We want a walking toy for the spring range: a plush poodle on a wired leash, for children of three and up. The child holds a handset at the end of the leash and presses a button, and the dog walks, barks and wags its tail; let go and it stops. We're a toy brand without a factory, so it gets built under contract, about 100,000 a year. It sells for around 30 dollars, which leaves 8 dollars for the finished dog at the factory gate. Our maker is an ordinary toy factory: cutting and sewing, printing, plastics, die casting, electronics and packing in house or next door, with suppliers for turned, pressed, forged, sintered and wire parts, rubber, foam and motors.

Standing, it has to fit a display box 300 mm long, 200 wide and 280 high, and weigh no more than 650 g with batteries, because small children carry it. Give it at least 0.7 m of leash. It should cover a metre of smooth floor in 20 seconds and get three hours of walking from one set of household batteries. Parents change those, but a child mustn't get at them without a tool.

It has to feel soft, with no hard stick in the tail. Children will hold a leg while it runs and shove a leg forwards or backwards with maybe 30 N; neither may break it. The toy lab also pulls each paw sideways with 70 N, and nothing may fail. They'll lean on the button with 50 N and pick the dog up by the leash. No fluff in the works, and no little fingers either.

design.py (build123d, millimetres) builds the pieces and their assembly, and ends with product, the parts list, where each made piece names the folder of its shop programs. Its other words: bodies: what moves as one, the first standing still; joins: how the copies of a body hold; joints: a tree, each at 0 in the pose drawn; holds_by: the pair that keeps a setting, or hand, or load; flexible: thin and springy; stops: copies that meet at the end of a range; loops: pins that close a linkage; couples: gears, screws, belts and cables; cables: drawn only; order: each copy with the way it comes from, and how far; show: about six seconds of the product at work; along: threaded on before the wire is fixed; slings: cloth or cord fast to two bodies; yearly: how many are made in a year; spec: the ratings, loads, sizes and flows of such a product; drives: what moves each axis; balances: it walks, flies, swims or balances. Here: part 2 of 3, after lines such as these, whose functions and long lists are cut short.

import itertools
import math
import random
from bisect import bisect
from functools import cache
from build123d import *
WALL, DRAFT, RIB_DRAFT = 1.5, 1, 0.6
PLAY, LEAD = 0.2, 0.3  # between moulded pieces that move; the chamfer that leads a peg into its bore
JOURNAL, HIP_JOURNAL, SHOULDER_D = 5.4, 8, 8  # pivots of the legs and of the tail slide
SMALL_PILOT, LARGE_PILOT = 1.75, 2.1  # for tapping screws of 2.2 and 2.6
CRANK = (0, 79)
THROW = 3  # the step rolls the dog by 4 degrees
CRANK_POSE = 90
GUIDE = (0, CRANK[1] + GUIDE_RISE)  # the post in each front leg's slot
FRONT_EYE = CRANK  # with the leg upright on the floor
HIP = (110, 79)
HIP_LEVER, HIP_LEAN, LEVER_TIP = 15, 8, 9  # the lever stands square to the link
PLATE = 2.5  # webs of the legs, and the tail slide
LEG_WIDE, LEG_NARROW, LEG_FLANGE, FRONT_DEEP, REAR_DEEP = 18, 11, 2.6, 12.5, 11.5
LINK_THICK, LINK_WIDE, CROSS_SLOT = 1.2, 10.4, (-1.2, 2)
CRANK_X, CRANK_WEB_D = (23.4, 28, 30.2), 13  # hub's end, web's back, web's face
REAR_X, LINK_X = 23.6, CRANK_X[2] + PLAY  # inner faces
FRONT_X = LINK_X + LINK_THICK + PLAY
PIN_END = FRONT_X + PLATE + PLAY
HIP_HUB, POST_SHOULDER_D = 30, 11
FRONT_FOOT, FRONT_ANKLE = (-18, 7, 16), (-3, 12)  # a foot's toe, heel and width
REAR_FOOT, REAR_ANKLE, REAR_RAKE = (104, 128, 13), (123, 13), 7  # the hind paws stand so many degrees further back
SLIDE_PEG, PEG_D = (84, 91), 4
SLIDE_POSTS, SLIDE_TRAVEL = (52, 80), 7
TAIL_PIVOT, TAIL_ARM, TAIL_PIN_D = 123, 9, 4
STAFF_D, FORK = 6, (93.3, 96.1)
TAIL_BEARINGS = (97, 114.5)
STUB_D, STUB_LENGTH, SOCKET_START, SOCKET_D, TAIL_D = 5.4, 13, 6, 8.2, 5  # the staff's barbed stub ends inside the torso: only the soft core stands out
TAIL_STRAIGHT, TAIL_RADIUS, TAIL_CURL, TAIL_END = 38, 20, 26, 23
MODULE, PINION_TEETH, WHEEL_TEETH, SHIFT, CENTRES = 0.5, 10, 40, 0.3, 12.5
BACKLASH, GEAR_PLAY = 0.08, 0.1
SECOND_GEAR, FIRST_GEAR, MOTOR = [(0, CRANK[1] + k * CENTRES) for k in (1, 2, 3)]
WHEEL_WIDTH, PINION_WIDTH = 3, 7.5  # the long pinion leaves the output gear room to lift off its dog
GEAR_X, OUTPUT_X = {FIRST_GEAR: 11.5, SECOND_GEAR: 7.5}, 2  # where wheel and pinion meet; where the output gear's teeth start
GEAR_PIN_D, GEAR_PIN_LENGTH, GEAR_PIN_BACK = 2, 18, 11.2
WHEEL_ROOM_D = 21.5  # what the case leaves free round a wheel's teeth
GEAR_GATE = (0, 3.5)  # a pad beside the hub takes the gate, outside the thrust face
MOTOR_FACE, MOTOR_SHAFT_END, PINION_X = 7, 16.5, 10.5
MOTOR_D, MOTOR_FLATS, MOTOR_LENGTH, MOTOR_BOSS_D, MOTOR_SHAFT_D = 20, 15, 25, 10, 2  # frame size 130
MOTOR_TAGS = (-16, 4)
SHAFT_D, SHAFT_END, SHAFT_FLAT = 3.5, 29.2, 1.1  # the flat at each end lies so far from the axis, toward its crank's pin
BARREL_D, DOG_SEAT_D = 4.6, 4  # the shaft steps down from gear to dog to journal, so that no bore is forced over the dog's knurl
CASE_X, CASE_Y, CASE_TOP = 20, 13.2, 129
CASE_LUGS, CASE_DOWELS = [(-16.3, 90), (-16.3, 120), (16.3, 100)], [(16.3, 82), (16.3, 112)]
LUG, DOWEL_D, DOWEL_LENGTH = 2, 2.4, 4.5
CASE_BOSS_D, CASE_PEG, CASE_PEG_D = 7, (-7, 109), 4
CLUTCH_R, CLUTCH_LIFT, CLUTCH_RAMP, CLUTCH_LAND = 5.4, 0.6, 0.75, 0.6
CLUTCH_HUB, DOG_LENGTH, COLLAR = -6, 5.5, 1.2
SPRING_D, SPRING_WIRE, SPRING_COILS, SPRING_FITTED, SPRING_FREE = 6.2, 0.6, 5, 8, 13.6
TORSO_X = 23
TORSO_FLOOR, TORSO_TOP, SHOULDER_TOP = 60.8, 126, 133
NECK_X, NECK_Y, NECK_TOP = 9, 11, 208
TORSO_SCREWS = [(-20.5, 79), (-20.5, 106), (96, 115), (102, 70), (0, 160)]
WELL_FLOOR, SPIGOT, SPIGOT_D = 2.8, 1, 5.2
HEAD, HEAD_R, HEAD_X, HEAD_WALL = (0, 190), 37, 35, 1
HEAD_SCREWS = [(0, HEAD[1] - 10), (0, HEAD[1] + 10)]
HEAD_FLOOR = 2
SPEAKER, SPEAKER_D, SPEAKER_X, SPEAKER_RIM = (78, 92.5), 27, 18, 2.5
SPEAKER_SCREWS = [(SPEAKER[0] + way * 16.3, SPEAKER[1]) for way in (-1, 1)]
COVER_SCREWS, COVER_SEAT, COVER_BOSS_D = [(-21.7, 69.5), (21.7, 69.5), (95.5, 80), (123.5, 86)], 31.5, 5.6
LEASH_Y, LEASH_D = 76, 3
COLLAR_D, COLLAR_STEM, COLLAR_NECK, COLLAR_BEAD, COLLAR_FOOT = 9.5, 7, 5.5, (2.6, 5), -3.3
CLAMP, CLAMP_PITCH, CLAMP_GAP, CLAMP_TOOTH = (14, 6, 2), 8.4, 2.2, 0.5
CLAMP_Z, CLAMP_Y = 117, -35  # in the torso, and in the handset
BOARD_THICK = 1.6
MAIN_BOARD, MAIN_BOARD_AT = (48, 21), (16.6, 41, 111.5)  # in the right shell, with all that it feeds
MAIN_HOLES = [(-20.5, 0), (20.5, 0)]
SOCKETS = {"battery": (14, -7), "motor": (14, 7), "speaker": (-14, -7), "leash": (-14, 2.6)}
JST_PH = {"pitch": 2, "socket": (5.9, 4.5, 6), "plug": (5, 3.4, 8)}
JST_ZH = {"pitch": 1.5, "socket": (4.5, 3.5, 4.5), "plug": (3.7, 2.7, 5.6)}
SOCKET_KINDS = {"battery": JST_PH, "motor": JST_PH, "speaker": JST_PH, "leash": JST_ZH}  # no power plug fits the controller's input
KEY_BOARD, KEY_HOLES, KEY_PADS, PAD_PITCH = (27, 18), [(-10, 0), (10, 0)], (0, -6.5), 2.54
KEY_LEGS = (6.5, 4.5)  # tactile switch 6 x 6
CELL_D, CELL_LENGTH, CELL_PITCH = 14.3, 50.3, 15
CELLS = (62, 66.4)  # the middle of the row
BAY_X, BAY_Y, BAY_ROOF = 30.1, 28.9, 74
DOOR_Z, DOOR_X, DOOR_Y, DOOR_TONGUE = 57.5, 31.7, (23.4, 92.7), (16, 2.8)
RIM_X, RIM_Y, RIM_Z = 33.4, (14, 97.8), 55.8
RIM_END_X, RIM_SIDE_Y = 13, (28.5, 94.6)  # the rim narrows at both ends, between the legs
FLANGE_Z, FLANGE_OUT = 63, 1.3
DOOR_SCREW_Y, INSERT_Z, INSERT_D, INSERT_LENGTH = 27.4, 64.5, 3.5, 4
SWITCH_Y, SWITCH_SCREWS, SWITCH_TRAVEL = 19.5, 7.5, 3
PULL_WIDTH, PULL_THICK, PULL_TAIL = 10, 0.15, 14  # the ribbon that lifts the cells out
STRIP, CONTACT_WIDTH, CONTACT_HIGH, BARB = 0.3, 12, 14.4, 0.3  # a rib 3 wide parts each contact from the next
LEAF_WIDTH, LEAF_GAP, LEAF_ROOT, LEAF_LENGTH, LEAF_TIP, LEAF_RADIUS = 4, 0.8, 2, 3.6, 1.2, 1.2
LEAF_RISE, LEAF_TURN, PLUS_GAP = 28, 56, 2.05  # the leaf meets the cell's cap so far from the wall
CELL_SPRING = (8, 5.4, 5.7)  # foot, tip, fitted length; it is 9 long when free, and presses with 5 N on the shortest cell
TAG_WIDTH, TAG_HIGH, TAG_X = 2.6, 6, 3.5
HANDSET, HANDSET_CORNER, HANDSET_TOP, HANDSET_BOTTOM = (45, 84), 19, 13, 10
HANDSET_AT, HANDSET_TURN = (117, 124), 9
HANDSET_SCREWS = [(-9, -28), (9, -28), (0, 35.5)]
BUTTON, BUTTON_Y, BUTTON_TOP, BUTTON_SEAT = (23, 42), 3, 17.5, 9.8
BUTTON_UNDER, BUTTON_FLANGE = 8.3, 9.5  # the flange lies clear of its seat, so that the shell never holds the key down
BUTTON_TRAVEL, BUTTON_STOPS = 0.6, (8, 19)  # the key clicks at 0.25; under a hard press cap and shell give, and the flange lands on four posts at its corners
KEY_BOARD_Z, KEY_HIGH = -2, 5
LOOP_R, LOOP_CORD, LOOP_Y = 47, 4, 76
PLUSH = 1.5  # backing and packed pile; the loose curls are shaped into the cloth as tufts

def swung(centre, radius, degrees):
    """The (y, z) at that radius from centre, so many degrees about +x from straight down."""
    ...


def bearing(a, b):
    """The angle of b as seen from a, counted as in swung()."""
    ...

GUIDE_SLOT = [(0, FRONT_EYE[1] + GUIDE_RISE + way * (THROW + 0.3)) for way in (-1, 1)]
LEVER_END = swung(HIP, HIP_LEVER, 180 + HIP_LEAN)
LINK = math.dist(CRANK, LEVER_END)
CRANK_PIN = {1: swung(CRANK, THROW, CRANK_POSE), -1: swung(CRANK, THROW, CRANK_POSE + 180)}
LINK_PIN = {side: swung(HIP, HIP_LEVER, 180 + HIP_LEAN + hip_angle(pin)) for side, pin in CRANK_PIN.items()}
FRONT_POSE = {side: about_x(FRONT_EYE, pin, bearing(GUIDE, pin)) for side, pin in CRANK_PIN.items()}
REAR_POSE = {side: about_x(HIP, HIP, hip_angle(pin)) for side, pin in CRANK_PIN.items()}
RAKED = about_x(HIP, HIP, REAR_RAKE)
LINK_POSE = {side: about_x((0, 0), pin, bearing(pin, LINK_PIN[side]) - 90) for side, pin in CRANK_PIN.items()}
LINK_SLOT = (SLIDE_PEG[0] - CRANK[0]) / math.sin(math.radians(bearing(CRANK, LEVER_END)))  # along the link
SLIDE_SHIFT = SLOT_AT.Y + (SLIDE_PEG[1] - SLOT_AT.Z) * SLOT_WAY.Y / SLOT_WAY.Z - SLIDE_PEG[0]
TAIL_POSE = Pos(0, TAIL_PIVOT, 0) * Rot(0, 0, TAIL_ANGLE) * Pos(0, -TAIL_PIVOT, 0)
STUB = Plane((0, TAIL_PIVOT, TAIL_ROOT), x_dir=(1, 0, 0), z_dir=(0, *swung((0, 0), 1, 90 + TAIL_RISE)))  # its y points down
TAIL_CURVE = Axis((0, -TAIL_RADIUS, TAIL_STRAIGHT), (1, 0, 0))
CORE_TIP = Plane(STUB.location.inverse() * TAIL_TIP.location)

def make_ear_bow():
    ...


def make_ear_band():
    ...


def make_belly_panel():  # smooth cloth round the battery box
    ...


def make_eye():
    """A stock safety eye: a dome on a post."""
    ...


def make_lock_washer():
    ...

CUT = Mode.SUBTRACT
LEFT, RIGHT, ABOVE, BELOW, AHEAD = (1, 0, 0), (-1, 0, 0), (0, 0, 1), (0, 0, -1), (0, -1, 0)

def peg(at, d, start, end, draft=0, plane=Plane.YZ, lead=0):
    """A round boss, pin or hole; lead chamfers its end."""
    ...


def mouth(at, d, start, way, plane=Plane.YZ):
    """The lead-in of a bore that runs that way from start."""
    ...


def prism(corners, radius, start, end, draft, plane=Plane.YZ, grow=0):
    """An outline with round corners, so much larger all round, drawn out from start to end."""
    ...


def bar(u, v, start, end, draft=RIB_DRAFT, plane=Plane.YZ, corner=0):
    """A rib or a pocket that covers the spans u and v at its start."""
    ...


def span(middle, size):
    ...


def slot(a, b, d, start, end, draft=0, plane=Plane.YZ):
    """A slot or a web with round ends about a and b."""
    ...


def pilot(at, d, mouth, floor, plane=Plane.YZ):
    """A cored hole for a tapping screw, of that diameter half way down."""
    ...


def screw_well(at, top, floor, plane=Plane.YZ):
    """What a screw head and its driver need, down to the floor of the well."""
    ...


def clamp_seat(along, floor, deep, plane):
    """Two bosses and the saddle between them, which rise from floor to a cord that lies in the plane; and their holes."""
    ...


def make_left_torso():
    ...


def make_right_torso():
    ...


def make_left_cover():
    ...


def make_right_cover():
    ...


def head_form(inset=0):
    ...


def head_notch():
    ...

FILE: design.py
def head_wells():
    return [screw_well(at, HEAD_X, NECK_X + HEAD_FLOOR) for at in HEAD_SCREWS]


def make_head_core():
    """One of two like halves, each screwed to its side of the neck post."""
    with BuildPart() as part:
        add(head_form())
        add([head_form(HEAD_WALL), head_notch()], mode=CUT)
        add([peg(at, 9.2, HEAD_X, NECK_X, DRAFT) & head_form(HEAD_WALL / 2) for at in HEAD_SCREWS])
        add([*head_wells(), *(peg(at, 2.9, NECK_X, HEAD_X) for at in HEAD_SCREWS)], mode=CUT)
    return part.part




@cache
def case_form(inset=0):
    with BuildPart() as part:
        with BuildSketch(Plane.YZ) as side:
            with Locations(CRANK):
                Circle(CASE_Y - inset)
                Rectangle(2 * (CASE_Y - inset), CASE_TOP - inset - CRANK[1], align=(Align.CENTER, Align.MIN))
            fillet(side.vertices().group_by(Axis.Y)[-1], 3 - inset)
        extrude(amount=CASE_X - inset, taper=RIB_DRAFT)
    return part.part


def lead_notch():
    """Lets the motor's leads out of the right half."""
    return bar((CASE_Y - 4, CASE_Y + 2), (CASE_TOP - 6, CASE_TOP - 2.4), 0, 5, DRAFT)


def gear_case(left):
    inner = CASE_X - WALL
    with BuildPart() as part:
        add(case_form())
        add([slot((y, z), (y - math.copysign(3, y), z), 5.2, 0, LUG, DRAFT) for y, z in CASE_LUGS + CASE_DOWELS])
        if not left:
            add([peg(at, 4.6, LUG, 7, DRAFT) for at in CASE_LUGS])
        add(case_form(WALL), mode=CUT)
        add([peg(at, 2.5, 0, LUG) if left else pilot(at, SMALL_PILOT, 7, 0) for at in CASE_LUGS], mode=CUT)
        # two dowels line the halves up before the gear pins reach their seats
        for at in CASE_DOWELS:
            if left:
                add([peg(at, DOWEL_D + 0.05, 0, LUG), mouth(at, DOWEL_D + 0.05, 0, 1)], mode=CUT)
            else:
                add(peg(at, DOWEL_D, 0, -DOWEL_LENGTH, RIB_DRAFT, lead=2 * LEAD))
        # crankshaft bearing, and the pegs that stand in the torso
        add(peg(CRANK, 7.2, inner, SPRING_FITTED - CLUTCH_HUB + COLLAR + PLAY, DRAFT))
        for at, d in ((CRANK, CASE_BOSS_D), (CASE_PEG, CASE_PEG_D)):
            add([peg(at, d + 2, CASE_X, TORSO_X - WALL - 0.05), peg(at, d, TORSO_X - WALL - 0.05, CRANK_X[0] - PLAY, lead=LEAD)])
        add([peg(CRANK, SHAFT_D + GEAR_PLAY, CASE_X, TORSO_X + 1), peg(CRANK, SHAFT_D + 1.4, 0, CASE_X + 0.2, DRAFT, lead=LEAD + 0.1), peg(CASE_PEG, 2.2, inner, TORSO_X - 1, DRAFT)], mode=CUT)
        # seats of the gear pins
        for at, x in GEAR_X.items():
            if left:
                end, floor = x + WHEEL_WIDTH + PLAY, x - GEAR_PIN_BACK + GEAR_PIN_LENGTH + 0.1
                add(peg(at, 4.4, inner, end, RIB_DRAFT))
                if floor + WALL < inner:
                    add(peg(at, 2.2, CASE_X, floor + WALL, DRAFT), mode=CUT)
            else:
                end, floor = PINION_WIDTH + PLAY - x, GEAR_PIN_BACK + 0.1 - x
                add(peg(at, 5.8, inner, end, 2))
                add(peg(at, 3.2, CASE_X, floor + WALL, 1.5), mode=CUT)
            add([peg(at, GEAR_PIN_D + 0.05, end, floor), mouth(at, GEAR_PIN_D - 0.1, end, 1)], mode=CUT)
        if left:  # the second pin's boss has a flat where the first wheel passes it
            flat = FIRST_GEAR[1] - WHEEL_ROOM_D / 2
            add(bar(span(0, 6), (flat, flat + 1), GEAR_X[SECOND_GEAR] + WHEEL_WIDTH, GEAR_X[FIRST_GEAR] + WHEEL_WIDTH + 1), mode=CUT)
        # cradle of the motor
        for way in (-1, 1):
            for rise in (-3.5, 3.5):
                add(bar((way * 9.1, way * (CASE_Y - 1)), span(MOTOR[1] + rise, 1.2), inner, 0))
                if left:
                    add(bar((way * 7.6, way * 10), span(MOTOR[1] + rise, 1.4), inner, MOTOR_FACE + 0.05))
        add(peg(MOTOR, MOTOR_D + 0.15, 0, MOTOR_FACE + 0.05 if left else inner, 0.1) & bar(span(0, 2 * CASE_Y), span(MOTOR[1], MOTOR_FLATS), 0, inner, 0), mode=CUT)
        if left:
            add([bar(span(way * 4.5, 1.4), (MOTOR[1] + MOTOR_FLATS / 2 - 0.1, CASE_TOP - 1), inner, 0) for way in (-1, 1)])
        else:
            add(peg(MOTOR, MOTOR_BOSS_D + 2.6, inner, MOTOR_LENGTH - MOTOR_FACE + 0.05))
            add([peg(MOTOR, MOTOR_BOSS_D + 0.1, inner - 1, CASE_X), lead_notch()], mode=CUT)
    return part.part


def make_left_gear_case():
    return gear_case(True)


def make_right_gear_case():
    return mirror(gear_case(False), Plane.YZ)


def toothed(teeth, start, width):
    """Involute teeth about the x axis, 20 degrees. A pinion has a tooth on top and a wheel a gap, so that they mesh one over the other."""
    shift, pressure = SHIFT if teeth == PINION_TEETH else -SHIFT, math.radians(20)
    pitch, lift = MODULE * teeth / 2, math.copysign(0.2, shift)
    base, root, tip = pitch * math.cos(pressure), pitch + MODULE * (lift - 1.3), pitch + MODULE * (lift + 1)
    involute = lambda angle: math.tan(angle) - angle
    half = lambda r: math.degrees((MODULE * (math.pi / 2 + 2 * shift * math.tan(pressure)) - BACKLASH / 2) / (2 * pitch) + involute(pressure) - involute(math.acos(min(base / r, 1))))
    step = 360 / teeth
    outline = []
    for k in range(teeth):
        at = lambda r, way, ahead=0: (start, *swung((0, 0), r, (k + ahead + (teeth != PINION_TEETH) / 2) * step + way * half(r)))
        for way in (-1, 1):
            outline += [Edge.make_line(at(root, way), at(base, way)), Edge.make_three_point_arc(at(base, way), at((base + tip) / 2, way), at(tip, way))]
        outline += [Edge.make_line(at(tip, -1), at(tip, 1)), Edge.make_line(at(root, 1), at(root, -1, 1))]
    return Solid.extrude(Face(Wire(outline)), (width, 0, 0))


def make_pinion():
    """Pressed on the motor's knurled shaft until the floor of its bore meets the end."""
    depth = MOTOR_SHAFT_END - PINION_X
    with BuildPart() as part:
        add(toothed(PINION_TEETH, 0, depth + 1))
        add([peg((0, 0), MOTOR_SHAFT_D - 0.08, 0, depth), mouth((0, 0), MOTOR_SHAFT_D - 0.2, 0, 1)], mode=CUT)
    return part.part


def make_compound_gear():
    with BuildPart() as part:
        add([toothed(WHEEL_TEETH, 0, WHEEL_WIDTH), toothed(PINION_TEETH, -PINION_WIDTH, PINION_WIDTH)])
        add(peg((0, 0), 16, WHEEL_WIDTH, WALL, DRAFT), mode=CUT)
        add([peg((0, 0), 4.6, WALL, WHEEL_WIDTH, DRAFT), slot((0, 0), GEAR_GATE, 1.6, WALL, WHEEL_WIDTH, DRAFT)])
        add([peg((0, 0), GEAR_PIN_D + GEAR_PLAY, -PINION_WIDTH, WHEEL_WIDTH), mouth((0, 0), GEAR_PIN_D - 0.1, -PINION_WIDTH, 1)], mode=CUT)
    return part.part


def clutch_teeth(radius):
    """Six sloping teeth on the face x = 0, which ride out of their grooves against the spring."""
    crest, root = CLUTCH_LAND / 2, CLUTCH_LAND / 2 + CLUTCH_RAMP
    with BuildPart() as part:
        for k in range(3):
            with BuildSketch(Plane.XY.rotated((60 * k, 0, 0))):
                Polygon((0, -root), (0, root), (-CLUTCH_LIFT, crest), (-CLUTCH_LIFT, -crest), align=None)
            extrude(amount=radius, both=True)
    return part.part


def make_output_gear():
    """Runs free on the crankshaft, dished to hold the clutch dog."""
    bore = BARREL_D + GEAR_PLAY
    with BuildPart() as part:
        add([toothed(WHEEL_TEETH, OUTPUT_X, WHEEL_WIDTH), peg((0, 0), 17, OUTPUT_X, -2.2, DRAFT), peg((0, 0), 7.8, -2.2, CLUTCH_HUB, DRAFT)])
        add([peg((0, 0), 14, OUTPUT_X + WHEEL_WIDTH, 0, DRAFT), clutch_teeth(CLUTCH_R + PLAY), peg((0, 0), bore, CLUTCH_HUB, 0), mouth((0, 0), bore, CLUTCH_HUB, 1)], mode=CUT)
    return part.part


def make_clutch_dog():
    """Pressed on its knurled seat up to the barrel's shoulder, which sets the spring."""
    with BuildPart() as part:
        add([peg((0, 0), 12, 0, 2.2, DRAFT), peg((0, 0), 7.6, 2.2, DOG_LENGTH, DRAFT), clutch_teeth(CLUTCH_R)])
        add([peg((0, 0), BARREL_D + 1.5, -1, 0), peg((0, 0), DOG_SEAT_D - 0.08, 0, DOG_LENGTH)], mode=CUT)
    return part.part


def make_clutch_spring():
    with BuildPart() as part:
        with BuildSketch():
            Circle(SPRING_D / 2)
            Circle(SPRING_D / 2 - SPRING_WIRE, mode=CUT)
        extrude(amount=SPRING_FITTED)
    return part.part


def crankshaft_profile():
    """(radius, z): a journal, the collar that the spring bears on, the barrel, the dog's seat, and the other journal."""
    r, barrel, dog, seat_z = SHAFT_D / 2, BARREL_D / 2, DOG_SEAT_D / 2, CLUTCH_HUB - SPRING_FITTED
    collar = [(r, seat_z - COLLAR), (3.2, seat_z - COLLAR), (3.5, seat_z - COLLAR + 0.3), (3.5, seat_z - 0.3), (3.2, seat_z), (barrel, seat_z)]
    steps = [(barrel, 0), (dog, 0), (dog, DOG_LENGTH), (r, DOG_LENGTH + 1)]
    return [(0, -SHAFT_END), (r - LEAD, -SHAFT_END), (r, 0.5 - SHAFT_END), *collar, *steps, (r, SHAFT_END - 0.5), (r - LEAD, SHAFT_END), (0, SHAFT_END)]


def make_crankshaft():
    """Its two flats face opposite ways, so the cranks go on 180 degrees apart and no other way. Hardened, to bear a leg that is forced at dead centre."""
    with BuildPart() as part:
        with BuildSketch(Plane.XZ):
            Polygon(*crankshaft_profile(), align=None)
        revolve(axis=Axis.Z)
        add([bar(span(0, BARREL_D), (-side * SHAFT_FLAT, -side * BARREL_D), side * CRANK_X[0], side * SHAFT_END, 0, Plane.XY) for side in (1, -1)], mode=CUT)
    return part.part


def make_crank():
    """Pressed on until it meets the end of the shaft's flat."""
    hub, back, face = CRANK_X
    pin, tight = (0, -THROW), 0.06
    with BuildPart() as part:
        add([peg((0, 0), CRANK_WEB_D, back, face, DRAFT), peg((0, 0), 8, back, hub, DRAFT), peg(pin, JOURNAL, face, PIN_END, lead=LEAD)])
        for bore in (peg((0, 0), SHAFT_D - tight, hub, SHAFT_END + 0.1), mouth((0, 0), SHAFT_D - tight, hub, 1)):
            add(bore.split(Plane.XY.offset(-SHAFT_FLAT)), mode=CUT)
        add(pilot(pin, SMALL_PILOT, PIN_END, back + 0.1), mode=CUT)
    return part.part




def foot(eye, sizes, x, inset=0):
    """A shoe on a rocker sole, which lies in the bottom of the sleeve."""
    toe, heel, width = sizes
    with BuildPart() as part:
        with BuildSketch(Plane.YZ.offset(x + (PLATE if inset else 0))) as shoe:
            with Locations(eye):
                Circle(eye[1] - PLUSH + (0.15 if not inset else -inset - 0.3))
            with Locations(((toe + heel) / 2, 0)):
                Rectangle(heel - toe - 2 * inset, 2 * (15 - inset), mode=Mode.INTERSECT)
            fillet(shoe.vertices(), 5 - inset)
        extrude(amount=width - (PLATE if inset else 0), taper=-RIB_DRAFT if inset else RIB_DRAFT)
    return part.part


def lobe(ends, start, end, draft):
    """A tapering bar with round ends, each given as (middle, diameter)."""
    (a, big), (b, small) = ends
    way, lean = bearing(a, b), 90 - math.degrees(math.asin((big - small) / 2 / math.dist(a, b)))
    with BuildPart() as part:
        with BuildSketch(Plane.YZ.offset(start)):
            with BuildLine():
                wide = ThreePointArc(*(swung(a, big / 2, way + turn) for turn in (lean, 180, -lean)))
                narrow = ThreePointArc(*(swung(b, small / 2, way + turn) for turn in (lean, 0, -lean)))
                Line(wide @ 0, narrow @ 0)
                Line(wide @ 1, narrow @ 1)
            make_face()
        extrude(amount=end - start, dir=(1, 0, 0), taper=draft)
    return part.solid()


def channel(wide, narrow, x, deep, tip=LEG_NARROW):
    """A limb on the face x from its wide to its narrow end, and the trough that hollows it."""
    ends = lambda less: ((wide, LEG_WIDE - less), (narrow, tip - less))
    return lobe(ends(0), x, x + deep, RIB_DRAFT), lobe(ends(2 * LEG_FLANGE), x + PLATE, x + LEG_WIDE, -RIB_DRAFT)


def leg_solids(front):
    """A left leg's shoe and shin, and the troughs that hollow them."""
    if front:
        shin, trough = channel(GUIDE_SLOT[1], FRONT_ANKLE, FRONT_X, FRONT_DEEP)
        return [foot(FRONT_EYE, FRONT_FOOT, FRONT_X), shin], [foot(FRONT_EYE, FRONT_FOOT, FRONT_X, 2), trough]
    shin, trough = channel(HIP, REAR_ANKLE, REAR_X, REAR_DEEP)
    return [RAKED * foot(HIP, REAR_FOOT, REAR_X), shin], [RAKED * foot(HIP, REAR_FOOT, REAR_X, 2), trough]


@cache
def make_left_front_leg():
    solids, troughs = leg_solids(True)
    with BuildPart() as part:
        add(solids)
        add(troughs, mode=CUT)
        add([peg(FRONT_EYE, JOURNAL + PLAY, FRONT_X, PIN_END), slot(*GUIDE_SLOT, JOURNAL + PLAY, FRONT_X, PIN_END)], mode=CUT)
    return part.part


def make_right_front_leg():
    return mirror(make_left_front_leg(), Plane.YZ)


def hip_bore():
    return peg(HIP, HIP_JOURNAL + PLAY, REAR_X, HIP_HUB, RIB_DRAFT)


@cache
def make_left_rear_leg():
    (solids, troughs), (lever, groove) = leg_solids(False), channel(HIP, LEVER_END, REAR_X, LINK_X - PLAY - REAR_X, LEVER_TIP)
    with BuildPart() as part:
        add([*solids, lever])
        add([*troughs, groove], mode=CUT)
        add([peg(HIP, POST_SHOULDER_D, REAR_X + PLATE, HIP_HUB, DRAFT), peg(LEVER_END, SHOULDER_D, REAR_X + PLATE, LINK_X - PLAY), peg(LEVER_END, JOURNAL, LINK_X - PLAY, FRONT_X, lead=LEAD)])
        add([hip_bore(), pilot(LEVER_END, SMALL_PILOT, FRONT_X, FRONT_X - 6.6)], mode=CUT)
    return part.part


def make_right_rear_leg():
    return mirror(make_left_rear_leg(), Plane.YZ)


def link_outline():
    """The corners of the side link, each with its radius. A hump makes room for the cross slot."""
    edge, hump = LINK_WIDE / 2, 7.5
    slope = [(LINK_SLOT + along, across, 2) for along, across in ((9, edge), (4, hump), (-4, hump), (-9, edge))]
    return [(-edge, -edge, 5), (LINK + edge, -edge, 5), (LINK + edge, edge, 5), *slope, (-edge, edge, 5)]


def make_side_link():
    """Runs along x from the crank pin to the rear leg's lever. The cross slot works the tail."""
    with BuildPart() as part:
        with BuildSketch() as blank:
            Polygon(*(corner[:2] for corner in link_outline()), align=None)
            for x, y, radius in link_outline():
                fillet(blank.vertices().sort_by_distance((x, y))[0], radius)
            with Locations((0, 0), (LINK, 0)):
                Circle((JOURNAL + PLAY) / 2, mode=CUT)
            with Locations((LINK_SLOT, sum(CROSS_SLOT) / 2)):
                SlotCenterToCenter(CROSS_SLOT[1] - CROSS_SLOT[0], PEG_D + PLAY, rotation=90, mode=CUT)
        extrude(amount=LINK_THICK)
    return part.part


def make_tail_slide():
    """The slotted arm that runs on the battery box: its peg rides in the left link, and its pin in the tail's fork."""
    peg_y, z = SLIDE_PEG
    with BuildPart() as part:
        with BuildSketch(Plane.XY.offset(z)) as plan:
            front, knee = SLIDE_POSTS[0] - SLIDE_TRAVEL / 2 - 6, TAIL_PIVOT - 12
            Polygon((-5.5, front), (5.5, front), (5.5, peg_y - 10), (20, peg_y - 4), (20, peg_y + 4), (5.5, peg_y + 10), (5.5, knee - 12), (-TAIL_ARM + 4, TAIL_PIVOT + 3.5), (-TAIL_ARM - 4, TAIL_PIVOT + 3.5), (-TAIL_ARM - 4, knee), (-5.5, knee - 16), align=None)
            fillet(plan.vertices(), 2.5)
            with Locations(*((0, y) for y in SLIDE_POSTS)):
                SlotCenterToCenter(SLIDE_TRAVEL, JOURNAL + PLAY, rotation=90, mode=CUT)
        extrude(amount=PLATE / 2, both=True)
        add([peg(SLIDE_PEG, PEG_D, 12, LINK_X + 3, lead=2 * LEAD), peg((-TAIL_ARM, TAIL_PIVOT), TAIL_PIN_D, z, FORK[1] - PLAY, plane=Plane.XY, lead=LEAD)])
    return part.part


def make_tail_staff():
    """Its fork and its collar lie either side of the lower bearing."""
    low, high = TAIL_BEARINGS
    upright = (0, TAIL_PIVOT)
    with BuildPart() as part:
        add([peg(upright, STAFF_D, FORK[0], high + 1.8, plane=Plane.XY), peg(upright, STAFF_D + 2.6, low + 0.9, low + 2.1, plane=Plane.XY)])
        add(peg((0, 0), STUB_D, 0, STUB_LENGTH - 3, plane=STUB))
        add([peg((0, 0), STUB_D + 0.6, z, z + 3, 8, STUB) for z in (STUB_LENGTH - 6, STUB_LENGTH - 3)])  # barbs
        add(bar(span(TAIL_PIVOT, TAIL_PIN_D + 5.4), FORK, 0, -TAIL_ARM - 4))
        add(slot((1.2 - TAIL_ARM, TAIL_PIVOT), (-TAIL_ARM - 6, TAIL_PIVOT), TAIL_PIN_D + PLAY, FORK[0] - 1, FORK[1] + 0.5, plane=Plane.XY), mode=CUT)
    return part.part


def tail_bore(start=SOCKET_START):
    return peg((0, 0), STUB_D - 0.08, start, STUB_LENGTH + 2, plane=Plane.XY, lead=1.8)


def tail_stem():
    with BuildPart() as part:
        add(peg((0, 0), TAIL_D, STUB_LENGTH, TAIL_STRAIGHT, plane=Plane.XY))
        revolve(part.faces().sort_by(Axis.Z)[-1], TAIL_CURVE, TAIL_CURL)
        add(peg((0, 0), TAIL_D, -TAIL_END, 0, plane=CORE_TIP))
    return part.part


def make_tail_core():
    """Soft, so that it gives when the dog is dropped or sat on. It starts along z, and the sleeve is stitched to the eye in its tip."""
    with BuildPart() as part:
        add(tail_stem())
        fillet(part.faces().sort_by(Axis(CORE_TIP.origin, CORE_TIP.z_dir))[-1].edges(), 1)
        add([peg((0, 0), SOCKET_D, SOCKET_START, STUB_LENGTH, plane=Plane.XY), peg((0, 0), SOCKET_D, STUB_LENGTH, STUB_LENGTH + 5, 18, Plane.XY)])
        add([tail_bore(), peg(tuple(CORE_TIP.offset(-4).origin)[1:], 1.6, -TAIL_D, TAIL_D)], mode=CUT)
    return part.part


# ---- Battery box: all

BAY_DRAFT = 0.5
BAY_FLOOR = DOOR_Z + WALL
TERMINAL_X = 1.5 * CELL_PITCH - TAG_X  # the tags rise inside the torso
CONTACT_FOOT = CELLS[1] - CONTACT_HIGH / 2


def both_sides(half):
    """An outline that is alike either side of x = 0, from its left half."""
    return [*half, *((-x, y) for x, y in half[::-1] if x)]


RIM = [(RIM_END_X, RIM_Y[0]), (RIM_X, RIM_SIDE_Y[0]), (RIM_X, RIM_SIDE_Y[1]), (RIM_END_X, RIM_Y[1])]


def box_room(grow, low, high):
    """What the box's rim takes out of the left shell and its cover, so much larger all round, with draft toward +x."""
    corners = [(-5, RIM_Y[0] - 0.4), *RIM, (-5, RIM_Y[1] + 0.4)]
    return prism(corners, 2, low, high, 0, Plane.XY, grow).split(Plane.YZ)


def bay(inset=0):
    """The room for the cells, so much larger all round; it widens toward the door."""
    flare = (BAY_ROOF - BAY_FLOOR) * math.tan(math.radians(BAY_DRAFT))
    return bar(span(0, 2 * (BAY_X + flare + inset)), span(CELLS[0], 2 * (BAY_Y + flare + inset)), BAY_FLOOR, BAY_ROOF + inset, BAY_DRAFT, Plane.XY, inset)


def tongue_window():
    """Lets the mould form the ledge that holds the door's tongue."""
    return bar(span(0, DOOR_TONGUE[0] + 3), (DOOR_Y[1] + 0.3, RIM_Y[1] - WALL + 0.1), FLANGE_Z + WALL, DOOR_Z - 0.1, 0.5, Plane.XY)

def make_battery_box():
    flat, top, roof = Plane.XY, FLANGE_Z + WALL, BAY_ROOF + WALL
    rim = lambda grow, start, end: prism(both_sides(RIM), 2, start, end, RIB_DRAFT, flat, grow)
    with BuildPart() as part:
        add([rim(FLANGE_OUT, FLANGE_Z, top), rim(0, FLANGE_Z, RIM_Z)])
        add(rim(-WALL, RIM_Z, FLANGE_Z), mode=CUT)
        add(bay(WALL))
        add(bar(span(0, 2 * RIM_X - 2), span(CELLS[0], 2 * (BAY_Y + WALL + 0.3)), FLANGE_Z, BAY_FLOOR, RIB_DRAFT, flat))
        add(bay(), mode=CUT)
        add(bar(span(0, DOOR_TONGUE[0]), (DOOR_Y[1] + 0.5, RIM_Y[1] - 1), DOOR_Z - 0.1, RIM_Z, DRAFT, flat))
        add(tongue_window(), mode=CUT)
        # a pocket for each contact: ribs part it from its neighbours, and it slides up behind their lips
        for end, joints in ((-1, (-2, -1, 1, 2)), (1, (-2, 0, 2))):
            wall = lambda near, far: (CELLS[0] + end * (BAY_Y - near), CELLS[0] + end * (BAY_Y - far))
            for x in joints:
                across = lambda wide: [min(max(v, -BAY_X - 1), BAY_X + 1) for v in span(x * CELL_PITCH, CELL_PITCH - CONTACT_WIDTH + wide)]
                add([bar(across(0), wall(-1, 1), BAY_ROOF, BAY_FLOOR + 1, BAY_DRAFT, flat), bar(across(2.6), wall(STRIP + 0.05, 1.8), BAY_ROOF, BAY_FLOOR + 1, BAY_DRAFT, flat)])
        add([bar(span(side * TERMINAL_X, TAG_WIDTH + 0.4), (CELLS[0] - BAY_Y - 0.05, CELLS[0] - BAY_Y + 1), BAY_ROOF - 0.1, roof, 0, flat) for side in (-1, 1)], mode=CUT)
        # stops that stand inside the torso's walls
        add([bar(span(side * (TORSO_X - WALL - 0.7), 1.2), span(SLIDE_POSTS[0], 10), roof, roof + 2, DRAFT, flat) for side in (-1, 1)])
        # boss of the door's screw; its insert is set from behind, against a shoulder
        boss = (0, DOOR_SCREW_Y)
        add(peg(boss, 8.4, FLANGE_Z, BAY_FLOOR, DRAFT, flat))
        add([peg(boss, INSERT_D, INSERT_Z, INSERT_Z - INSERT_LENGTH, plane=flat), peg(boss, 2.8, BAY_FLOOR, INSERT_Z, plane=flat), peg(boss, 5.4, BAY_FLOOR, BAY_FLOOR + 0.7, plane=flat)], mode=CUT)
        # slide switch
        add(bar(span(0, SWITCH_TRAVEL + 3.6), span(SWITCH_Y, 3.6), FLANGE_Z, top, 0, flat), mode=CUT)
        for side in (-1, 1):
            add(peg((side * SWITCH_SCREWS, SWITCH_Y), 4.4, FLANGE_Z, RIM_Z + 1, DRAFT, flat))
            add(pilot((side * SWITCH_SCREWS, SWITCH_Y), SMALL_PILOT, top, RIM_Z + 2, flat), mode=CUT)
        # hollow posts of the tail slide
        for y in SLIDE_POSTS:
            shoulder, end = span(SLIDE_PEG[1], PLATE + PLAY)
            add([peg((0, y), SHOULDER_D, roof, shoulder, DRAFT, flat), peg((0, y), JOURNAL, shoulder, end, plane=flat, lead=LEAD)])
            add([pilot((0, y), SMALL_PILOT, end, end - 6.6, flat), post_core(y)], mode=CUT)
    return part.part


def post_core(y):
    return peg((0, y), SHOULDER_D - 2 * WALL, BAY_ROOF, SLIDE_PEG[1] - 6.5, DRAFT, Plane.XY)


def make_pull_ribbon():
    """Glued to the roof at its right end. It lies behind all four cells, and its tail is folded under the door."""
    top, low = BAY_ROOF - PULL_THICK / 2, BAY_FLOOR + PULL_THICK / 2
    with BuildPart() as part:
        with BuildSketch(Plane.XZ.offset(-CELLS[0])):
            with BuildLine():
                FilletPolyline((1 - BAY_X, top), (BAY_X - PULL_THICK, top), (BAY_X - PULL_THICK, low), (BAY_X - PULL_TAIL, low), radius=5)
            trace(line_width=PULL_THICK)
        extrude(amount=PULL_WIDTH / 2, both=True)
    return part.part


def make_battery_door():
    with BuildPart() as part:
        with BuildSketch(Plane.XY.offset(DOOR_Z)) as plan:
            Polygon(*both_sides([(RIM_END_X, DOOR_Y[0]), (DOOR_X, CELLS[0] - BAY_Y - WALL), (DOOR_X, DOOR_Y[1])]), align=None)
            with Locations((0, DOOR_Y[1])):
                Rectangle(*DOOR_TONGUE, align=(Align.CENTER, Align.MIN))
            fillet(plan.vertices(), 1)
            with Locations((0, DOOR_SCREW_Y)):
                Circle(1.4, mode=CUT)
        extrude(amount=WALL)
        # grip ribs
        add([bar(span(0, 16), span(DOOR_SCREW_Y + 10 + 3 * k, 1), DOOR_Z, DOOR_Z - 0.5, 10, Plane.XY) for k in range(3)])
    return part.part


def leaf_flat():
    """The length of a leaf before it is bent, and the middles of its two bends."""
    radius = LEAF_RADIUS + STRIP / 2
    first, second = (radius * math.radians(angle) for angle in (LEAF_RISE, LEAF_TURN))
    return 0.6 + first + LEAF_LENGTH + second + LEAF_TIP, (0.6 + first / 2, 0.6 + first + LEAF_LENGTH + second / 2)


def barbs(columns):
    """The teeth on a contact's right and left edge that bite into its slot: three points each, running up."""
    edges = ((CONTACT_WIDTH / 2 + (columns - 1) * CELL_PITCH, 1), (-CONTACT_WIDTH / 2, -1))
    return [[(x, CONTACT_HIGH - 4), (x + way * BARB, CONTACT_HIGH - 3.6), (x, CONTACT_HIGH - 1.6)] for x, way in edges]


def contact(columns, plus, tag=0):
    """A plate on z = 0, with a leaf cut out of it in each column that meets a cell's plus, and a tag at that x; the first column is x = 0, and y is up."""
    radius = LEAF_RADIUS + STRIP / 2
    roots = [(i * CELL_PITCH, LEAF_ROOT) for i in plus]
    with BuildPart() as part:
        with BuildSketch() as plate:
            with Locations((-CONTACT_WIDTH / 2, 0)):
                Rectangle(CONTACT_WIDTH + (columns - 1) * CELL_PITCH, CONTACT_HIGH, align=Align.MIN)
            if tag:
                with Locations((tag, 0)):
                    Rectangle(TAG_WIDTH, CONTACT_HIGH + TAG_HIGH, align=(Align.CENTER, Align.MIN))
            fillet(plate.vertices(), 0.5)
            for barb, way in zip(barbs(columns), (1, -1)):
                Polygon(*barb[::way], align=None)
            for root in roots:
                with Locations(root):
                    Rectangle(LEAF_WIDTH + 2 * LEAF_GAP, leaf_flat()[0] + LEAF_GAP, align=(Align.CENTER, Align.MIN), mode=CUT)
            if tag:
                with Locations((tag, CONTACT_HIGH + TAG_HIGH - 1.5)):
                    Circle(0.6, mode=CUT)
        extrude(amount=STRIP)
        for x, y in roots:
            with BuildLine(Plane.YZ.offset(x)) as path:
                run = Line((y, STRIP / 2), (y + 0.6, STRIP / 2))
                for angle, length in ((LEAF_RISE, LEAF_LENGTH), (-LEAF_TURN, LEAF_TIP)):
                    run = JernArc(run @ 1, run % 1, radius, angle)
                    run = Line(run @ 1, run @ 1 + run % 1 * length)
            with BuildSketch(Plane.XZ.offset(-y)), Locations((x, STRIP / 2)):
                Rectangle(LEAF_WIDTH, STRIP)
            sweep(path=path.wire())
    return part.part


CONTACTS = {"plus terminal": (1, [0], TAG_X), "minus terminal": (1, [], -TAG_X), "cross": (2, [1]), "rear": (2, [0])}


def make_plus_terminal():
    return contact(*CONTACTS["plus terminal"])


def make_minus_terminal():
    return contact(*CONTACTS["minus terminal"])


def make_cross_contact():
    return contact(*CONTACTS["cross"])


def make_rear_contact():
    return contact(*CONTACTS["rear"])


# ---- Handset


@cache
def handset_form(top, inset=0):
    high = HANDSET_TOP if top else HANDSET_BOTTOM
    with BuildPart() as part:
        add(bar(span(0, HANDSET[0] - 2 * inset), span(0, HANDSET[1] - 2 * inset), 0, (high - inset) * (1 if top else -1), 3, Plane.XY, HANDSET_CORNER - inset))
        fillet(part.faces().sort_by(Axis.Z)[-1 if top else 0].edges(), high - 2.5 - inset)
    return part.part


def handset_notches(top):
    """Half of the holes for the collar and for the wrist loop."""
    side = bar(span(0, HANDSET[0] + 2), span(0, HANDSET[1] + 2), 0, 5 if top else -5, DRAFT, Plane.XY, HANDSET_CORNER + 1)
    collar = peg((0, 0), COLLAR_NECK + 0.1, HANDSET[1] / 2 - 5, HANDSET[1] / 2 + 2, plane=Plane.XZ)
    loop = Solid.make_torus(LOOP_R, LOOP_CORD / 2 + 0.05, Plane((0, LOOP_Y, 0), x_dir=(0, 1, 0)))
    return [collar & side, loop & side]


def button_form(grow, start, end, draft=0):
    return bar(span(0, BUTTON[0] + 2 * grow), span(BUTTON_Y, BUTTON[1] + 2 * grow), start, end, draft, Plane.XY, 10 + grow)


def button_field():
    """The dished field round the button."""
    return bar(span(0, BUTTON[0] + 4.4), span(BUTTON_Y - 2, BUTTON[1] + 9), HANDSET_TOP, HANDSET_TOP - 1.2, 10, Plane.XY, 12)


def make_handset_top():
    flat = Plane.XY
    with BuildPart() as part:
        add(handset_form(True))
        add([handset_form(True, WALL), *handset_notches(True)], mode=CUT)
        add(bar(span(0, BUTTON[0] + 7), span(BUTTON_Y - 2, BUTTON[1] + 12), HANDSET_TOP, BUTTON_SEAT, 2, flat, 13) & handset_form(True, WALL / 2))
        add([peg(at, 5, HANDSET_TOP, 0, DRAFT, flat) & handset_form(True, WALL / 2) for at in HANDSET_SCREWS])
        add([peg(at, 4.4, 0, -SPIGOT, plane=flat, lead=LEAD) for at in HANDSET_SCREWS])
        add([button_field(), button_form(PLAY, BUTTON_SEAT, HANDSET_TOP)], mode=CUT)
        add([pilot(at, SMALL_PILOT, -SPIGOT, HANDSET_TOP - (WALL if at[0] else 2.5), flat) for at in HANDSET_SCREWS], mode=CUT)
    return part.part


def handset_wells():
    return [screw_well(at, -HANDSET_BOTTOM, -WELL_FLOOR, Plane.XY) for at in HANDSET_SCREWS]


def key_posts():
    return [(x, BUTTON_Y + y) for x, y in KEY_HOLES]


def make_handset_bottom():  # wells, posts and ribs
    flat = Plane.XY
    with BuildPart() as part:
        add(handset_form(False))
        add([handset_form(False, WALL), *handset_notches(False)], mode=CUT)
        add([peg(at, 8.4, -HANDSET_BOTTOM, 0, DRAFT, flat) & handset_form(False, WALL / 2) for at in HANDSET_SCREWS])
        add([peg(at, 4.8, WALL - HANDSET_BOTTOM, KEY_BOARD_Z, DRAFT, flat) for at in key_posts()])
        add([pilot(at, SMALL_PILOT, KEY_BOARD_Z, WALL - HANDSET_BOTTOM, flat) for at in key_posts()], mode=CUT)
        # cross-shaped posts that stop the button, and the seat of the leash's clamp
        for x, y in itertools.product(span(0, 2 * BUTTON_STOPS[0]), span(BUTTON_Y, 2 * BUTTON_STOPS[1])):
            add([bar(span(x, a), span(y, b), WALL - HANDSET_BOTTOM, BUTTON_UNDER - BUTTON_TRAVEL, RIB_DRAFT, flat) for a, b in ((1.4, 5), (5, 1.4))])
        bosses, holes = clamp_seat((0, CLAMP_Y), -HANDSET_BOTTOM, 7.5, flat)
        add([boss & (handset_form(False, WALL / 2) + handset_form(True, WALL)) for boss in bosses])
        add([*holes, *handset_wells()], mode=CUT)
        add([hole for at in HANDSET_SCREWS for hole in (peg(at, 4.6, -SPIGOT, 0, plane=flat), peg(at, 2.5, -WELL_FLOOR, 0, plane=flat))], mode=CUT)
    return part.part


KEY_TOP = KEY_BOARD_Z + BOARD_THICK + KEY_HIGH


@cache
def button_cap(inset=0):
    with BuildPart() as part:
        add(button_form(-inset, BUTTON_UNDER, BUTTON_TOP - inset, RIB_DRAFT))
        fillet(part.faces().sort_by(Axis.Z)[-1].edges(), 4.5 - inset)
    return part.part


def make_button():
    with BuildPart() as part:
        add([button_cap(), button_form(1.6, BUTTON_UNDER, BUTTON_FLANGE, DRAFT)])
        add(button_cap(WALL), mode=CUT)
        add([bar(span(0, a), span(BUTTON_Y, b), BUTTON_TOP - WALL, KEY_TOP, 0.5, Plane.XY) for a, b in ((1.15, 5), (5, 1.15))])  # cross-shaped stem
        # two grip ribs
        for y in span(BUTTON_Y, 11):
            add(slot((-5.5, y), (5.5, y), 1.8, BUTTON_TOP, BUTTON_TOP + 0.8, 25, Plane.XY))
    return part.part


def make_cord_collar():
    """Threaded on each end of the leash, against kinks. Its neck lies in the seam of the shells, whose outside is z = 0."""
    bore, neck, stem, rim, inner = LEASH_D / 2 + 0.05, COLLAR_NECK / 2, COLLAR_STEM / 2, COLLAR_D / 2, -WALL - 0.4
    low, high = COLLAR_BEAD
    with BuildPart() as part:
        with BuildSketch(Plane.XZ) as half:
            Polygon((bore, COLLAR_FOOT), (4, COLLAR_FOOT), (4, inner), (neck, inner), (neck, 0.1), (stem, 0.1), (stem, low), (rim, low), (rim, high), (bore, high), align=None)
            fillet(half.vertices().group_by(Axis.X)[-1], 1)
        revolve(axis=Axis.Z)
    return part.part


def make_cord_clamp():
    """Screwed down on its bosses at z = 0, with the leash along y: a tooth bites on either side of the saddle."""
    long, wide, thick = CLAMP
    with BuildPart() as part:
        add(bar(span(0, long), span(0, wide), 0, thick, DRAFT, Plane.XY, 2))
        add([bar(span(0, LEASH_D + 0.4), span(y, 1.4), 0, -CLAMP_TOOTH, 20, Plane.XY) for y in span(0, wide - 1.8)])
        add([peg(at, 2.5, 0, thick, plane=Plane.XY) for at in pair((0, 0), CLAMP_PITCH)], mode=CUT)
    return part.part


def make_wrist_loop():
    with BuildPart() as part:
        Torus(LOOP_R, LOOP_CORD / 2)
    return part.part


# ---- Boards


def board(size, holes, leads):
    with BuildPart() as part:
        with BuildSketch():
            Rectangle(*size)
            with Locations(*holes):
                Circle(1.2, mode=CUT)
            for at, d in leads:
                with Locations(at):
                    Circle(d / 2, mode=CUT)
        extrude(amount=BOARD_THICK)
    return part.part


def pair(at, pitch):
    return [(x, at[1]) for x in span(at[0], pitch)]


def make_main_board():
    return board(MAIN_BOARD, MAIN_HOLES, [(p, 0.75) for name, at in SOCKETS.items() for p in pair(at, SOCKET_KINDS[name]["pitch"])])


def make_key_board():
    return board(KEY_BOARD, KEY_HOLES, [((x, y), 1.1) for x in span(0, KEY_LEGS[0]) for y in span(0, KEY_LEGS[1])] + [(p, 1) for p in pair(KEY_PADS, PAD_PITCH)])


# ---- Bought parts

UP, DOWN = (Align.CENTER, Align.CENTER, Align.MIN), (Align.CENTER, Align.CENTER, Align.MAX)


def screw(d, length, head_d, head_high, washer_d=0, point=0.8):
    """A pan head with a cross recess; it bears on z = 0."""
    with BuildPart() as part:
        with BuildSketch(Plane.XZ):
            washer = [(washer_d / 2, 0), (washer_d / 2, 0.6), (head_d / 2, 0.6)] if washer_d else [(head_d / 2, 0)]
            Polygon((0, -length), (d / 2 - point * d / 2, -length), (d / 2, point * d - length), (d / 2, 0), *washer, (head_d / 2, 0.58 * head_high), (head_d / 3, head_high), (0, head_high), align=None)
        revolve(axis=Axis.Z)
        with Locations((0, 0, head_high)):
            Box(head_d / 2, d / 5, head_high, mode=CUT)
            Box(d / 5, head_d / 2, head_high, mode=CUT)
    return part.part


def make_shell_screw():
    return screw(2.6, 8, 4.9, 2.16)


def make_small_screw():
    return screw(2.2, 6.5, 4.2, 1.83)


def make_hip_screw():
    return screw(2.6, 8, 4.9, 2.4, 10)


def make_pivot_screw():
    return screw(2.2, 6, 4.2, 2.1, 8)


def make_door_screw():
    return screw(2.5, 6, 5, 2.1, point=0.12)


def make_door_insert():
    with BuildPart() as part:
        Cylinder(INSERT_D / 2, INSERT_LENGTH, align=DOWN)
        Cylinder(1.25, INSERT_LENGTH, align=DOWN, mode=CUT)
    return part.part


def make_cell_spring():
    foot, tip, length = CELL_SPRING
    with BuildPart() as part:
        Cone(foot / 2, tip / 2, length, align=UP)
        Cone(foot / 2 - SPRING_WIRE, tip / 2 - SPRING_WIRE, length, align=UP, mode=CUT)
    return part.part


def make_screw_retainer():
    with BuildPart() as part:
        Cylinder(2.5, 0.5, align=UP)
        Cylinder(1.24, 2, mode=CUT)
    return part.part


def make_gear_pin():
    with BuildPart() as part:
        Cylinder(GEAR_PIN_D / 2, GEAR_PIN_LENGTH, align=UP)
        chamfer(part.edges().filter_by(GeomType.CIRCLE), 0.2)
    return part.part


def make_cell():
    with BuildPart() as part:
        Cylinder(CELL_D / 2, CELL_LENGTH - 1.2, align=UP)
        chamfer(part.edges().filter_by(GeomType.CIRCLE), 0.4)
        Cylinder(2.55, CELL_LENGTH, align=UP)
    return part.part


def make_motor():
    """The can with its end cap, bosses and two tags, along x about its shaft."""
    back = MOTOR_FACE - MOTOR_LENGTH
    with BuildPart() as part:
        add(peg((0, 0), MOTOR_D, back, MOTOR_FACE))
        Box(60, MOTOR_D + 2, MOTOR_FLATS, mode=Mode.INTERSECT)
        add([peg((0, 0), MOTOR_BOSS_D, back - 2, back), peg((0, 0), 6, MOTOR_FACE, MOTOR_FACE + 1.6)])
        add([bar(span(MOTOR_TAGS[0], 2), span(way * MOTOR_TAGS[1], 0.4), MOTOR_FLATS / 2, MOTOR_FLATS / 2 + 2.2, 0, Plane.XY) for way in (-1, 1)])
        add([peg((0, 0), MOTOR_SHAFT_D + 0.04, back - 1, MOTOR_FACE + 2), peg((0, 0), 13.4, back + 6, MOTOR_FACE - 3)], mode=CUT)
    return part.part


def make_motor_rotor():
    back = MOTOR_FACE - MOTOR_LENGTH
    with BuildPart() as part:
        add([peg((0, 0), MOTOR_SHAFT_D, back - 0.9, MOTOR_SHAFT_END), peg((0, 0), 12.8, back + 6.1, MOTOR_FACE - 3.1)])
    return part.part


def make_speaker():
    """Its face is z = 0, and its magnet stands on the back."""
    with BuildPart() as part:
        Cylinder(SPEAKER_D / 2, SPEAKER_RIM, align=UP)
        Cylinder(7.5, SPEAKER_RIM + 3, align=UP)
        with Locations(*((x, -10, SPEAKER_RIM) for x in span(0, 6))):
            Box(2.5, 2.5, 0.4, align=UP)
        Cone(SPEAKER_D / 2 - 2, 6, 1.5, align=UP, mode=CUT)
    return part.part


def connector(kind):
    """A two-pole socket with its keyed plug in it."""
    with BuildPart() as part:
        Box(*kind["socket"], align=UP)
        Box(*kind["plug"], align=UP)
        with Locations(*pair((0, 0), kind["pitch"])):
            Cylinder(0.33, 3.4, align=DOWN)
    return part.part


def make_socket():
    return connector(JST_PH)


def make_leash_socket():
    return connector(JST_ZH)


def make_switch():
    """A slide switch, its flange on z = 0 and its three tags up."""
    with BuildPart() as part:
        Box(19.5, 5.6, 0.4, align=UP)
        Box(10.4, 5.6, 5, align=UP)
        with Locations(*((x, 0, 5) for x in (-3, 0, 3))):
            Box(0.5, 1.6, 2.6, align=UP)
        Box(SWITCH_TRAVEL + 3, 3.1, 2.5, align=UP, mode=CUT)
        with Locations((0, 0, 1)):
            Box(SWITCH_TRAVEL + 6, 4.1, 1.6, align=UP, mode=CUT)
        with Locations(*pair((0, 0), 2 * SWITCH_SCREWS)):
            Cylinder(1.2, 1, mode=CUT)
    return part.part


def make_switch_knob():
    with BuildPart() as part:
        with Locations((0, 0, 1.05)):
            Box(6, 4, 1.5, align=UP)
            Box(3, 3, 8.2, align=DOWN)
    return part.part


def make_key():
    """A tactile switch on z = 0."""
    with BuildPart() as part:
        Box(6, 6, 3.5, align=UP)
        with GridLocations(*KEY_LEGS, 2, 2), Locations((0, 0, 1)):
            Box(0.7, 0.7, 4.4, align=DOWN)
        with Locations((0, 0, 1.5 - BUTTON_TRAVEL)):
            Cylinder(1.8, 3, align=UP, mode=CUT)
    return part.part


def make_key_plunger():
    with BuildPart() as part:
        with Locations((0, 0, 1.5)):
            Cylinder(1.75, KEY_HIGH - 1.5, align=UP)
    return part.part


# ---- Places

SIDES = {"Left": 1, "Right": -1}
LINK_MIDDLE = LINK_X + LINK_THICK / 2
HANDSET_FRAME = Pos(*HANDSET_AT, HANDSET_BOTTOM) * Rot(0, 0, HANDSET_TURN)
CRANK_FRAME = Pos(0, *CRANK) * Rot(CRANK_POSE, 0, 0)
MAIN_FRAME = Plane((-MAIN_BOARD_AT[0], *MAIN_BOARD_AT[1:]), x_dir=AHEAD, z_dir=LEFT).location
KEY_FRAME = HANDSET_FRAME * Pos(0, BUTTON_Y, KEY_BOARD_Z)
SPEAKER_FRAME = Plane((-SPEAKER_X, *SPEAKER), x_dir=(0, -1, 0), z_dir=(1, 0, 0)).location
SWITCH_FRAME = Pos(0, SWITCH_Y, FLANGE_Z + WALL)
COLLAR_FRAMES = [Pos(0, LEASH_Y, TORSO_TOP), HANDSET_FRAME * Pos(0, -HANDSET[1] / 2, 0) * Rot(90, 0, 0)]
CLAMP_FRAMES = [Pos(CLAMP_GAP / 2, LEASH_Y, CLAMP_Z) * Plane.YZ.location, HANDSET_FRAME * Pos(0, CLAMP_Y, CLAMP_GAP / 2)]


def facing(x, at, way=1):
    """Stands a piece at x and (y, z), its z axis along x."""
    return Plane((x, *at), z_dir=(way, 0, 0)).location


def bay_wall(end, z):
    """The y of the front (-1) or rear (1) wall of the bay, which leans by its draft."""
    return CELLS[0] + end * (BAY_Y + (BAY_ROOF - z) * math.tan(math.radians(BAY_DRAFT)))


def on_bay_wall(end, column):
    return Pos(column * CELL_PITCH, bay_wall(end, CONTACT_FOOT), CONTACT_FOOT) * Rot(0, 0, 90 - 90 * end) * Rot(90 + BAY_DRAFT, 0, 0)


def in_bay(end, column):
    """The place of a cell whose plus lies at that end."""
    return Plane((column * CELL_PITCH, bay_wall(end, CELLS[1]) - end * (PLUS_GAP + CELL_LENGTH), CELLS[1]), x_dir=(0, 0, -1), z_dir=(0, end, 0)).location


# Each cell of the series: the end where the plus lies, its column, and the contact that carries its spring
SERIES = [(-1, 1.5, "Rear contact-1"), (1, 0.5, "Cross contact-1"), (-1, -0.5, "Rear contact-2"), (1, -1.5, "Minus terminal-1")]


def spot(frame, x, y, z):
    return tuple((frame * Pos(x, y, z)).position)


def cable(d, finish, *points):
    """A cable that runs smoothly through the points."""
    points = [Vector(p) for p in points]
    ways = [(b - a) / (b - a).length ** 2 for a, b in zip(points, points[1:])]
    ways = [(a + b).normalized() for a, b in zip([ways[0], *ways], [*ways, ways[-1]])]
    return {"d": d, "finish": finish, "through": [["frame", list(p), list(way)] for p, way in zip(points, ways)]}


def plug(name, pole, *heights):
    """Points above one pole of a plug on the main board."""
    return [spot(MAIN_FRAME, *pair(SOCKETS[name], SOCKET_KINDS[name]["pitch"])[pole], BOARD_THICK + SOCKET_KINDS[name]["plug"][2] + h) for h in heights]


def coil(centre, radius, z, start, end):
    """Points of the leash where it lies in rings on the floor."""
    return [(centre[0] + radius * math.cos(math.radians(a)), centre[1] + radius * math.sin(math.radians(a)), z) for a in range(start, end + 1, 45)]


def copies(name, *numbers):
    return [f"{name}-{n}" for n in numbers]


def put(names, way=None, travel=40, **more):
    return {"put": [names] if isinstance(names, str) else names, **({"from": list(way), "travel": travel} if way else {}), **more}


def hinge(name, on, at, x=0, **more):
    return {"name": name, "type": "hinge", "on": on, "moves": name, "at": [x, *at], "axis": [1, 0, 0], **more}


def made(names, material, finish, **more):
    return {name: {"folder": name.lower().replace(" ", "_"), "material": material, "finish": finish, **more} for name in names}


if __name__ == "__main__":
    head_core, compound_gear, gear_pin, crank, link = make_head_core(), make_compound_gear(), make_gear_pin(), make_crank(), make_side_link()
    shell_screw, small_screw, hip_screw, pivot_screw = make_shell_screw(), make_small_screw(), make_hip_screw(), make_pivot_screw()
    cell_spring, cell, socket, collar, clamp = make_cell_spring(), make_cell(), make_socket(), make_cord_collar(), make_cord_clamp()
    eye, washer, ear_bow, ear_band = make_eye(), make_lock_washer(), make_ear_bow(), make_ear_band()
    rear_contact, both = make_rear_contact(), SIDES.values()
    assembly = Compound(children=[
        make_left_torso(),  # Left torso-1
        make_right_torso(),  # Right torso-1
        make_left_cover(),  # Left cover-1
        make_right_cover(),  # Right cover-1
        *[facing(side * (COVER_SEAT + WALL), at, side) * shell_screw for side in both for at in COVER_SCREWS],  # Cover screw
        *[Rot(0, 0, turn) * head_core for turn in (0, 180)],  # Head core
        *[facing(WELL_FLOOR, at) * shell_screw for at in TORSO_SCREWS],  # Torso screw
        *[facing(side * (NECK_X + HEAD_FLOOR), at, side) * shell_screw for side in both for at in HEAD_SCREWS],  # Head screw
        make_left_gear_case(),  # Left gear case-1
        make_right_gear_case(),  # Right gear case-1
        *[facing(LUG, at) * small_screw for at in CASE_LUGS],  # Case screw
        Pos(0, *MOTOR) * make_motor(),  # Motor-1
        Pos(0, *MOTOR) * make_motor_rotor(),  # Motor rotor-1
        Pos(PINION_X, *MOTOR) * make_pinion(),  # Pinion-1
        *[Pos(x, *at) * compound_gear for at, x in GEAR_X.items()],  # Compound gear
        *[facing(x - GEAR_PIN_BACK, at) * gear_pin for at, x in GEAR_X.items()],  # Gear pin
        CRANK_FRAME * make_output_gear(),  # Output gear-1
        CRANK_FRAME * make_clutch_dog(),  # Clutch dog-1
        facing(CLUTCH_HUB - SPRING_FITTED, CRANK) * make_clutch_spring(),  # Clutch spring-1
        CRANK_FRAME * Plane.YZ.location * make_crankshaft(),  # Crankshaft-1
        *[CRANK_FRAME * Rot(0, turn, 0) * crank for turn in (0, 180)],  # Crank
        FRONT_POSE[1] * make_left_front_leg(),  # Left front leg-1
        FRONT_POSE[-1] * make_right_front_leg(),  # Right front leg-1
        REAR_POSE[1] * make_left_rear_leg(),  # Left rear leg-1
        REAR_POSE[-1] * make_right_rear_leg(),  # Right rear leg-1
        *[LINK_POSE[side] * Plane.YZ.offset(side * LINK_MIDDLE - LINK_THICK / 2).location * link for side in both],  # Side link
        *[facing(side * PIN_END, CRANK_PIN[side], side) * pivot_screw for side in both],  # Crank screw
        *[facing(side * PIN_END, GUIDE, side) * pivot_screw for side in both],  # Guide screw
        *[facing(side * (HIP_HUB + PLAY), HIP, side) * hip_screw for side in both],  # Hip screw
        *[facing(side * FRONT_X, LINK_PIN[side], side) * pivot_screw for side in both],  # Link screw
        Pos(0, SLIDE_SHIFT, 0) * make_tail_slide(),  # Tail slide-1
        *[Pos(0, y, SLIDE_PEG[1] + (PLATE + PLAY) / 2) * pivot_screw for y in SLIDE_POSTS],  # Slide screw
        TAIL_POSE * make_tail_staff(),  # Tail staff-1
        TAIL_POSE * STUB.location * make_tail_core(),  # Tail core-1
        make_battery_box(),  # Battery box-1
        make_battery_door(),  # Battery door-1
        Pos(0, DOOR_SCREW_Y, DOOR_Z) * Rot(180, 0, 0) * make_door_screw(),  # Door screw-1
        Pos(0, DOOR_SCREW_Y, BAY_FLOOR) * make_screw_retainer(),  # Screw retainer-1
        Pos(0, DOOR_SCREW_Y, INSERT_Z) * make_door_insert(),  # Door insert-1
        on_bay_wall(-1, 1.5) * make_plus_terminal(),  # Plus terminal-1
        on_bay_wall(-1, -1.5) * make_minus_terminal(),  # Minus terminal-1
        on_bay_wall(-1, 0.5) * make_cross_contact(),  # Cross contact-1
        *[on_bay_wall(1, column) * rear_contact for column in (0.5, -1.5)],  # Rear contact
        *[on_bay_wall(-end, column) * Pos(0, CONTACT_HIGH / 2, STRIP) * cell_spring for end, column, _ in SERIES],  # Cell spring
        *[in_bay(end, column) * cell for end, column, _ in SERIES],  # Cell
        make_pull_ribbon(),  # Pull ribbon-1
        SWITCH_FRAME * make_switch(),  # Power switch-1
        SWITCH_FRAME * Pos(SWITCH_TRAVEL / 2, 0, 0) * make_switch_knob(),  # Switch knob-1
        *[SWITCH_FRAME * Pos(side * SWITCH_SCREWS, 0, 0.4) * small_screw for side in both],  # Switch screw
        MAIN_FRAME * make_main_board(),  # Main board-1
        *[MAIN_FRAME * Pos(*at, BOARD_THICK) * socket for name, at in SOCKETS.items() if SOCKET_KINDS[name] is JST_PH],  # Connector
        MAIN_FRAME * Pos(*SOCKETS["leash"], BOARD_THICK) * make_leash_socket(),  # Leash connector-1
        *[MAIN_FRAME * Pos(*at, BOARD_THICK) * small_screw for at in MAIN_HOLES],  # Main board screw
        SPEAKER_FRAME * make_speaker(),  # Speaker-1
        *[facing(SPEAKER_RIM - SPEAKER_X, at) * pivot_screw for at in SPEAKER_SCREWS],  # Speaker screw
        *[frame * collar for frame in COLLAR_FRAMES],  # Cord collar
        *[frame * clamp for frame in CLAMP_FRAMES],  # Cord clamp
        *[frame * Pos(*at, CLAMP[2]) * small_screw for frame in CLAMP_FRAMES for at in pair((0, 0), CLAMP_PITCH)],  # Clamp screw
        HANDSET_FRAME * make_handset_top(),  # Handset top-1
        HANDSET_FRAME * make_handset_bottom(),  # Handset bottom-1
        HANDSET_FRAME * make_button(),  # Button-1
        HANDSET_FRAME * Pos(0, LOOP_Y, 0) * make_wrist_loop(),  # Wrist loop-1
        *[HANDSET_FRAME * Pos(*at, -WELL_FLOOR) * Rot(180, 0, 0) * small_screw for at in HANDSET_SCREWS],  # Handset screw
        KEY_FRAME * make_key_board(),  # Key board-1
        KEY_FRAME * Pos(0, 0, BOARD_THICK) * make_key(),  # Key switch-1
        KEY_FRAME * Pos(0, 0, BOARD_THICK) * make_key_plunger(),  # Key plunger-1
        *[KEY_FRAME * Pos(*at, BOARD_THICK) * small_screw for at in KEY_HOLES],  # Key board screw
        make_belly_panel(),  # Belly panel-1
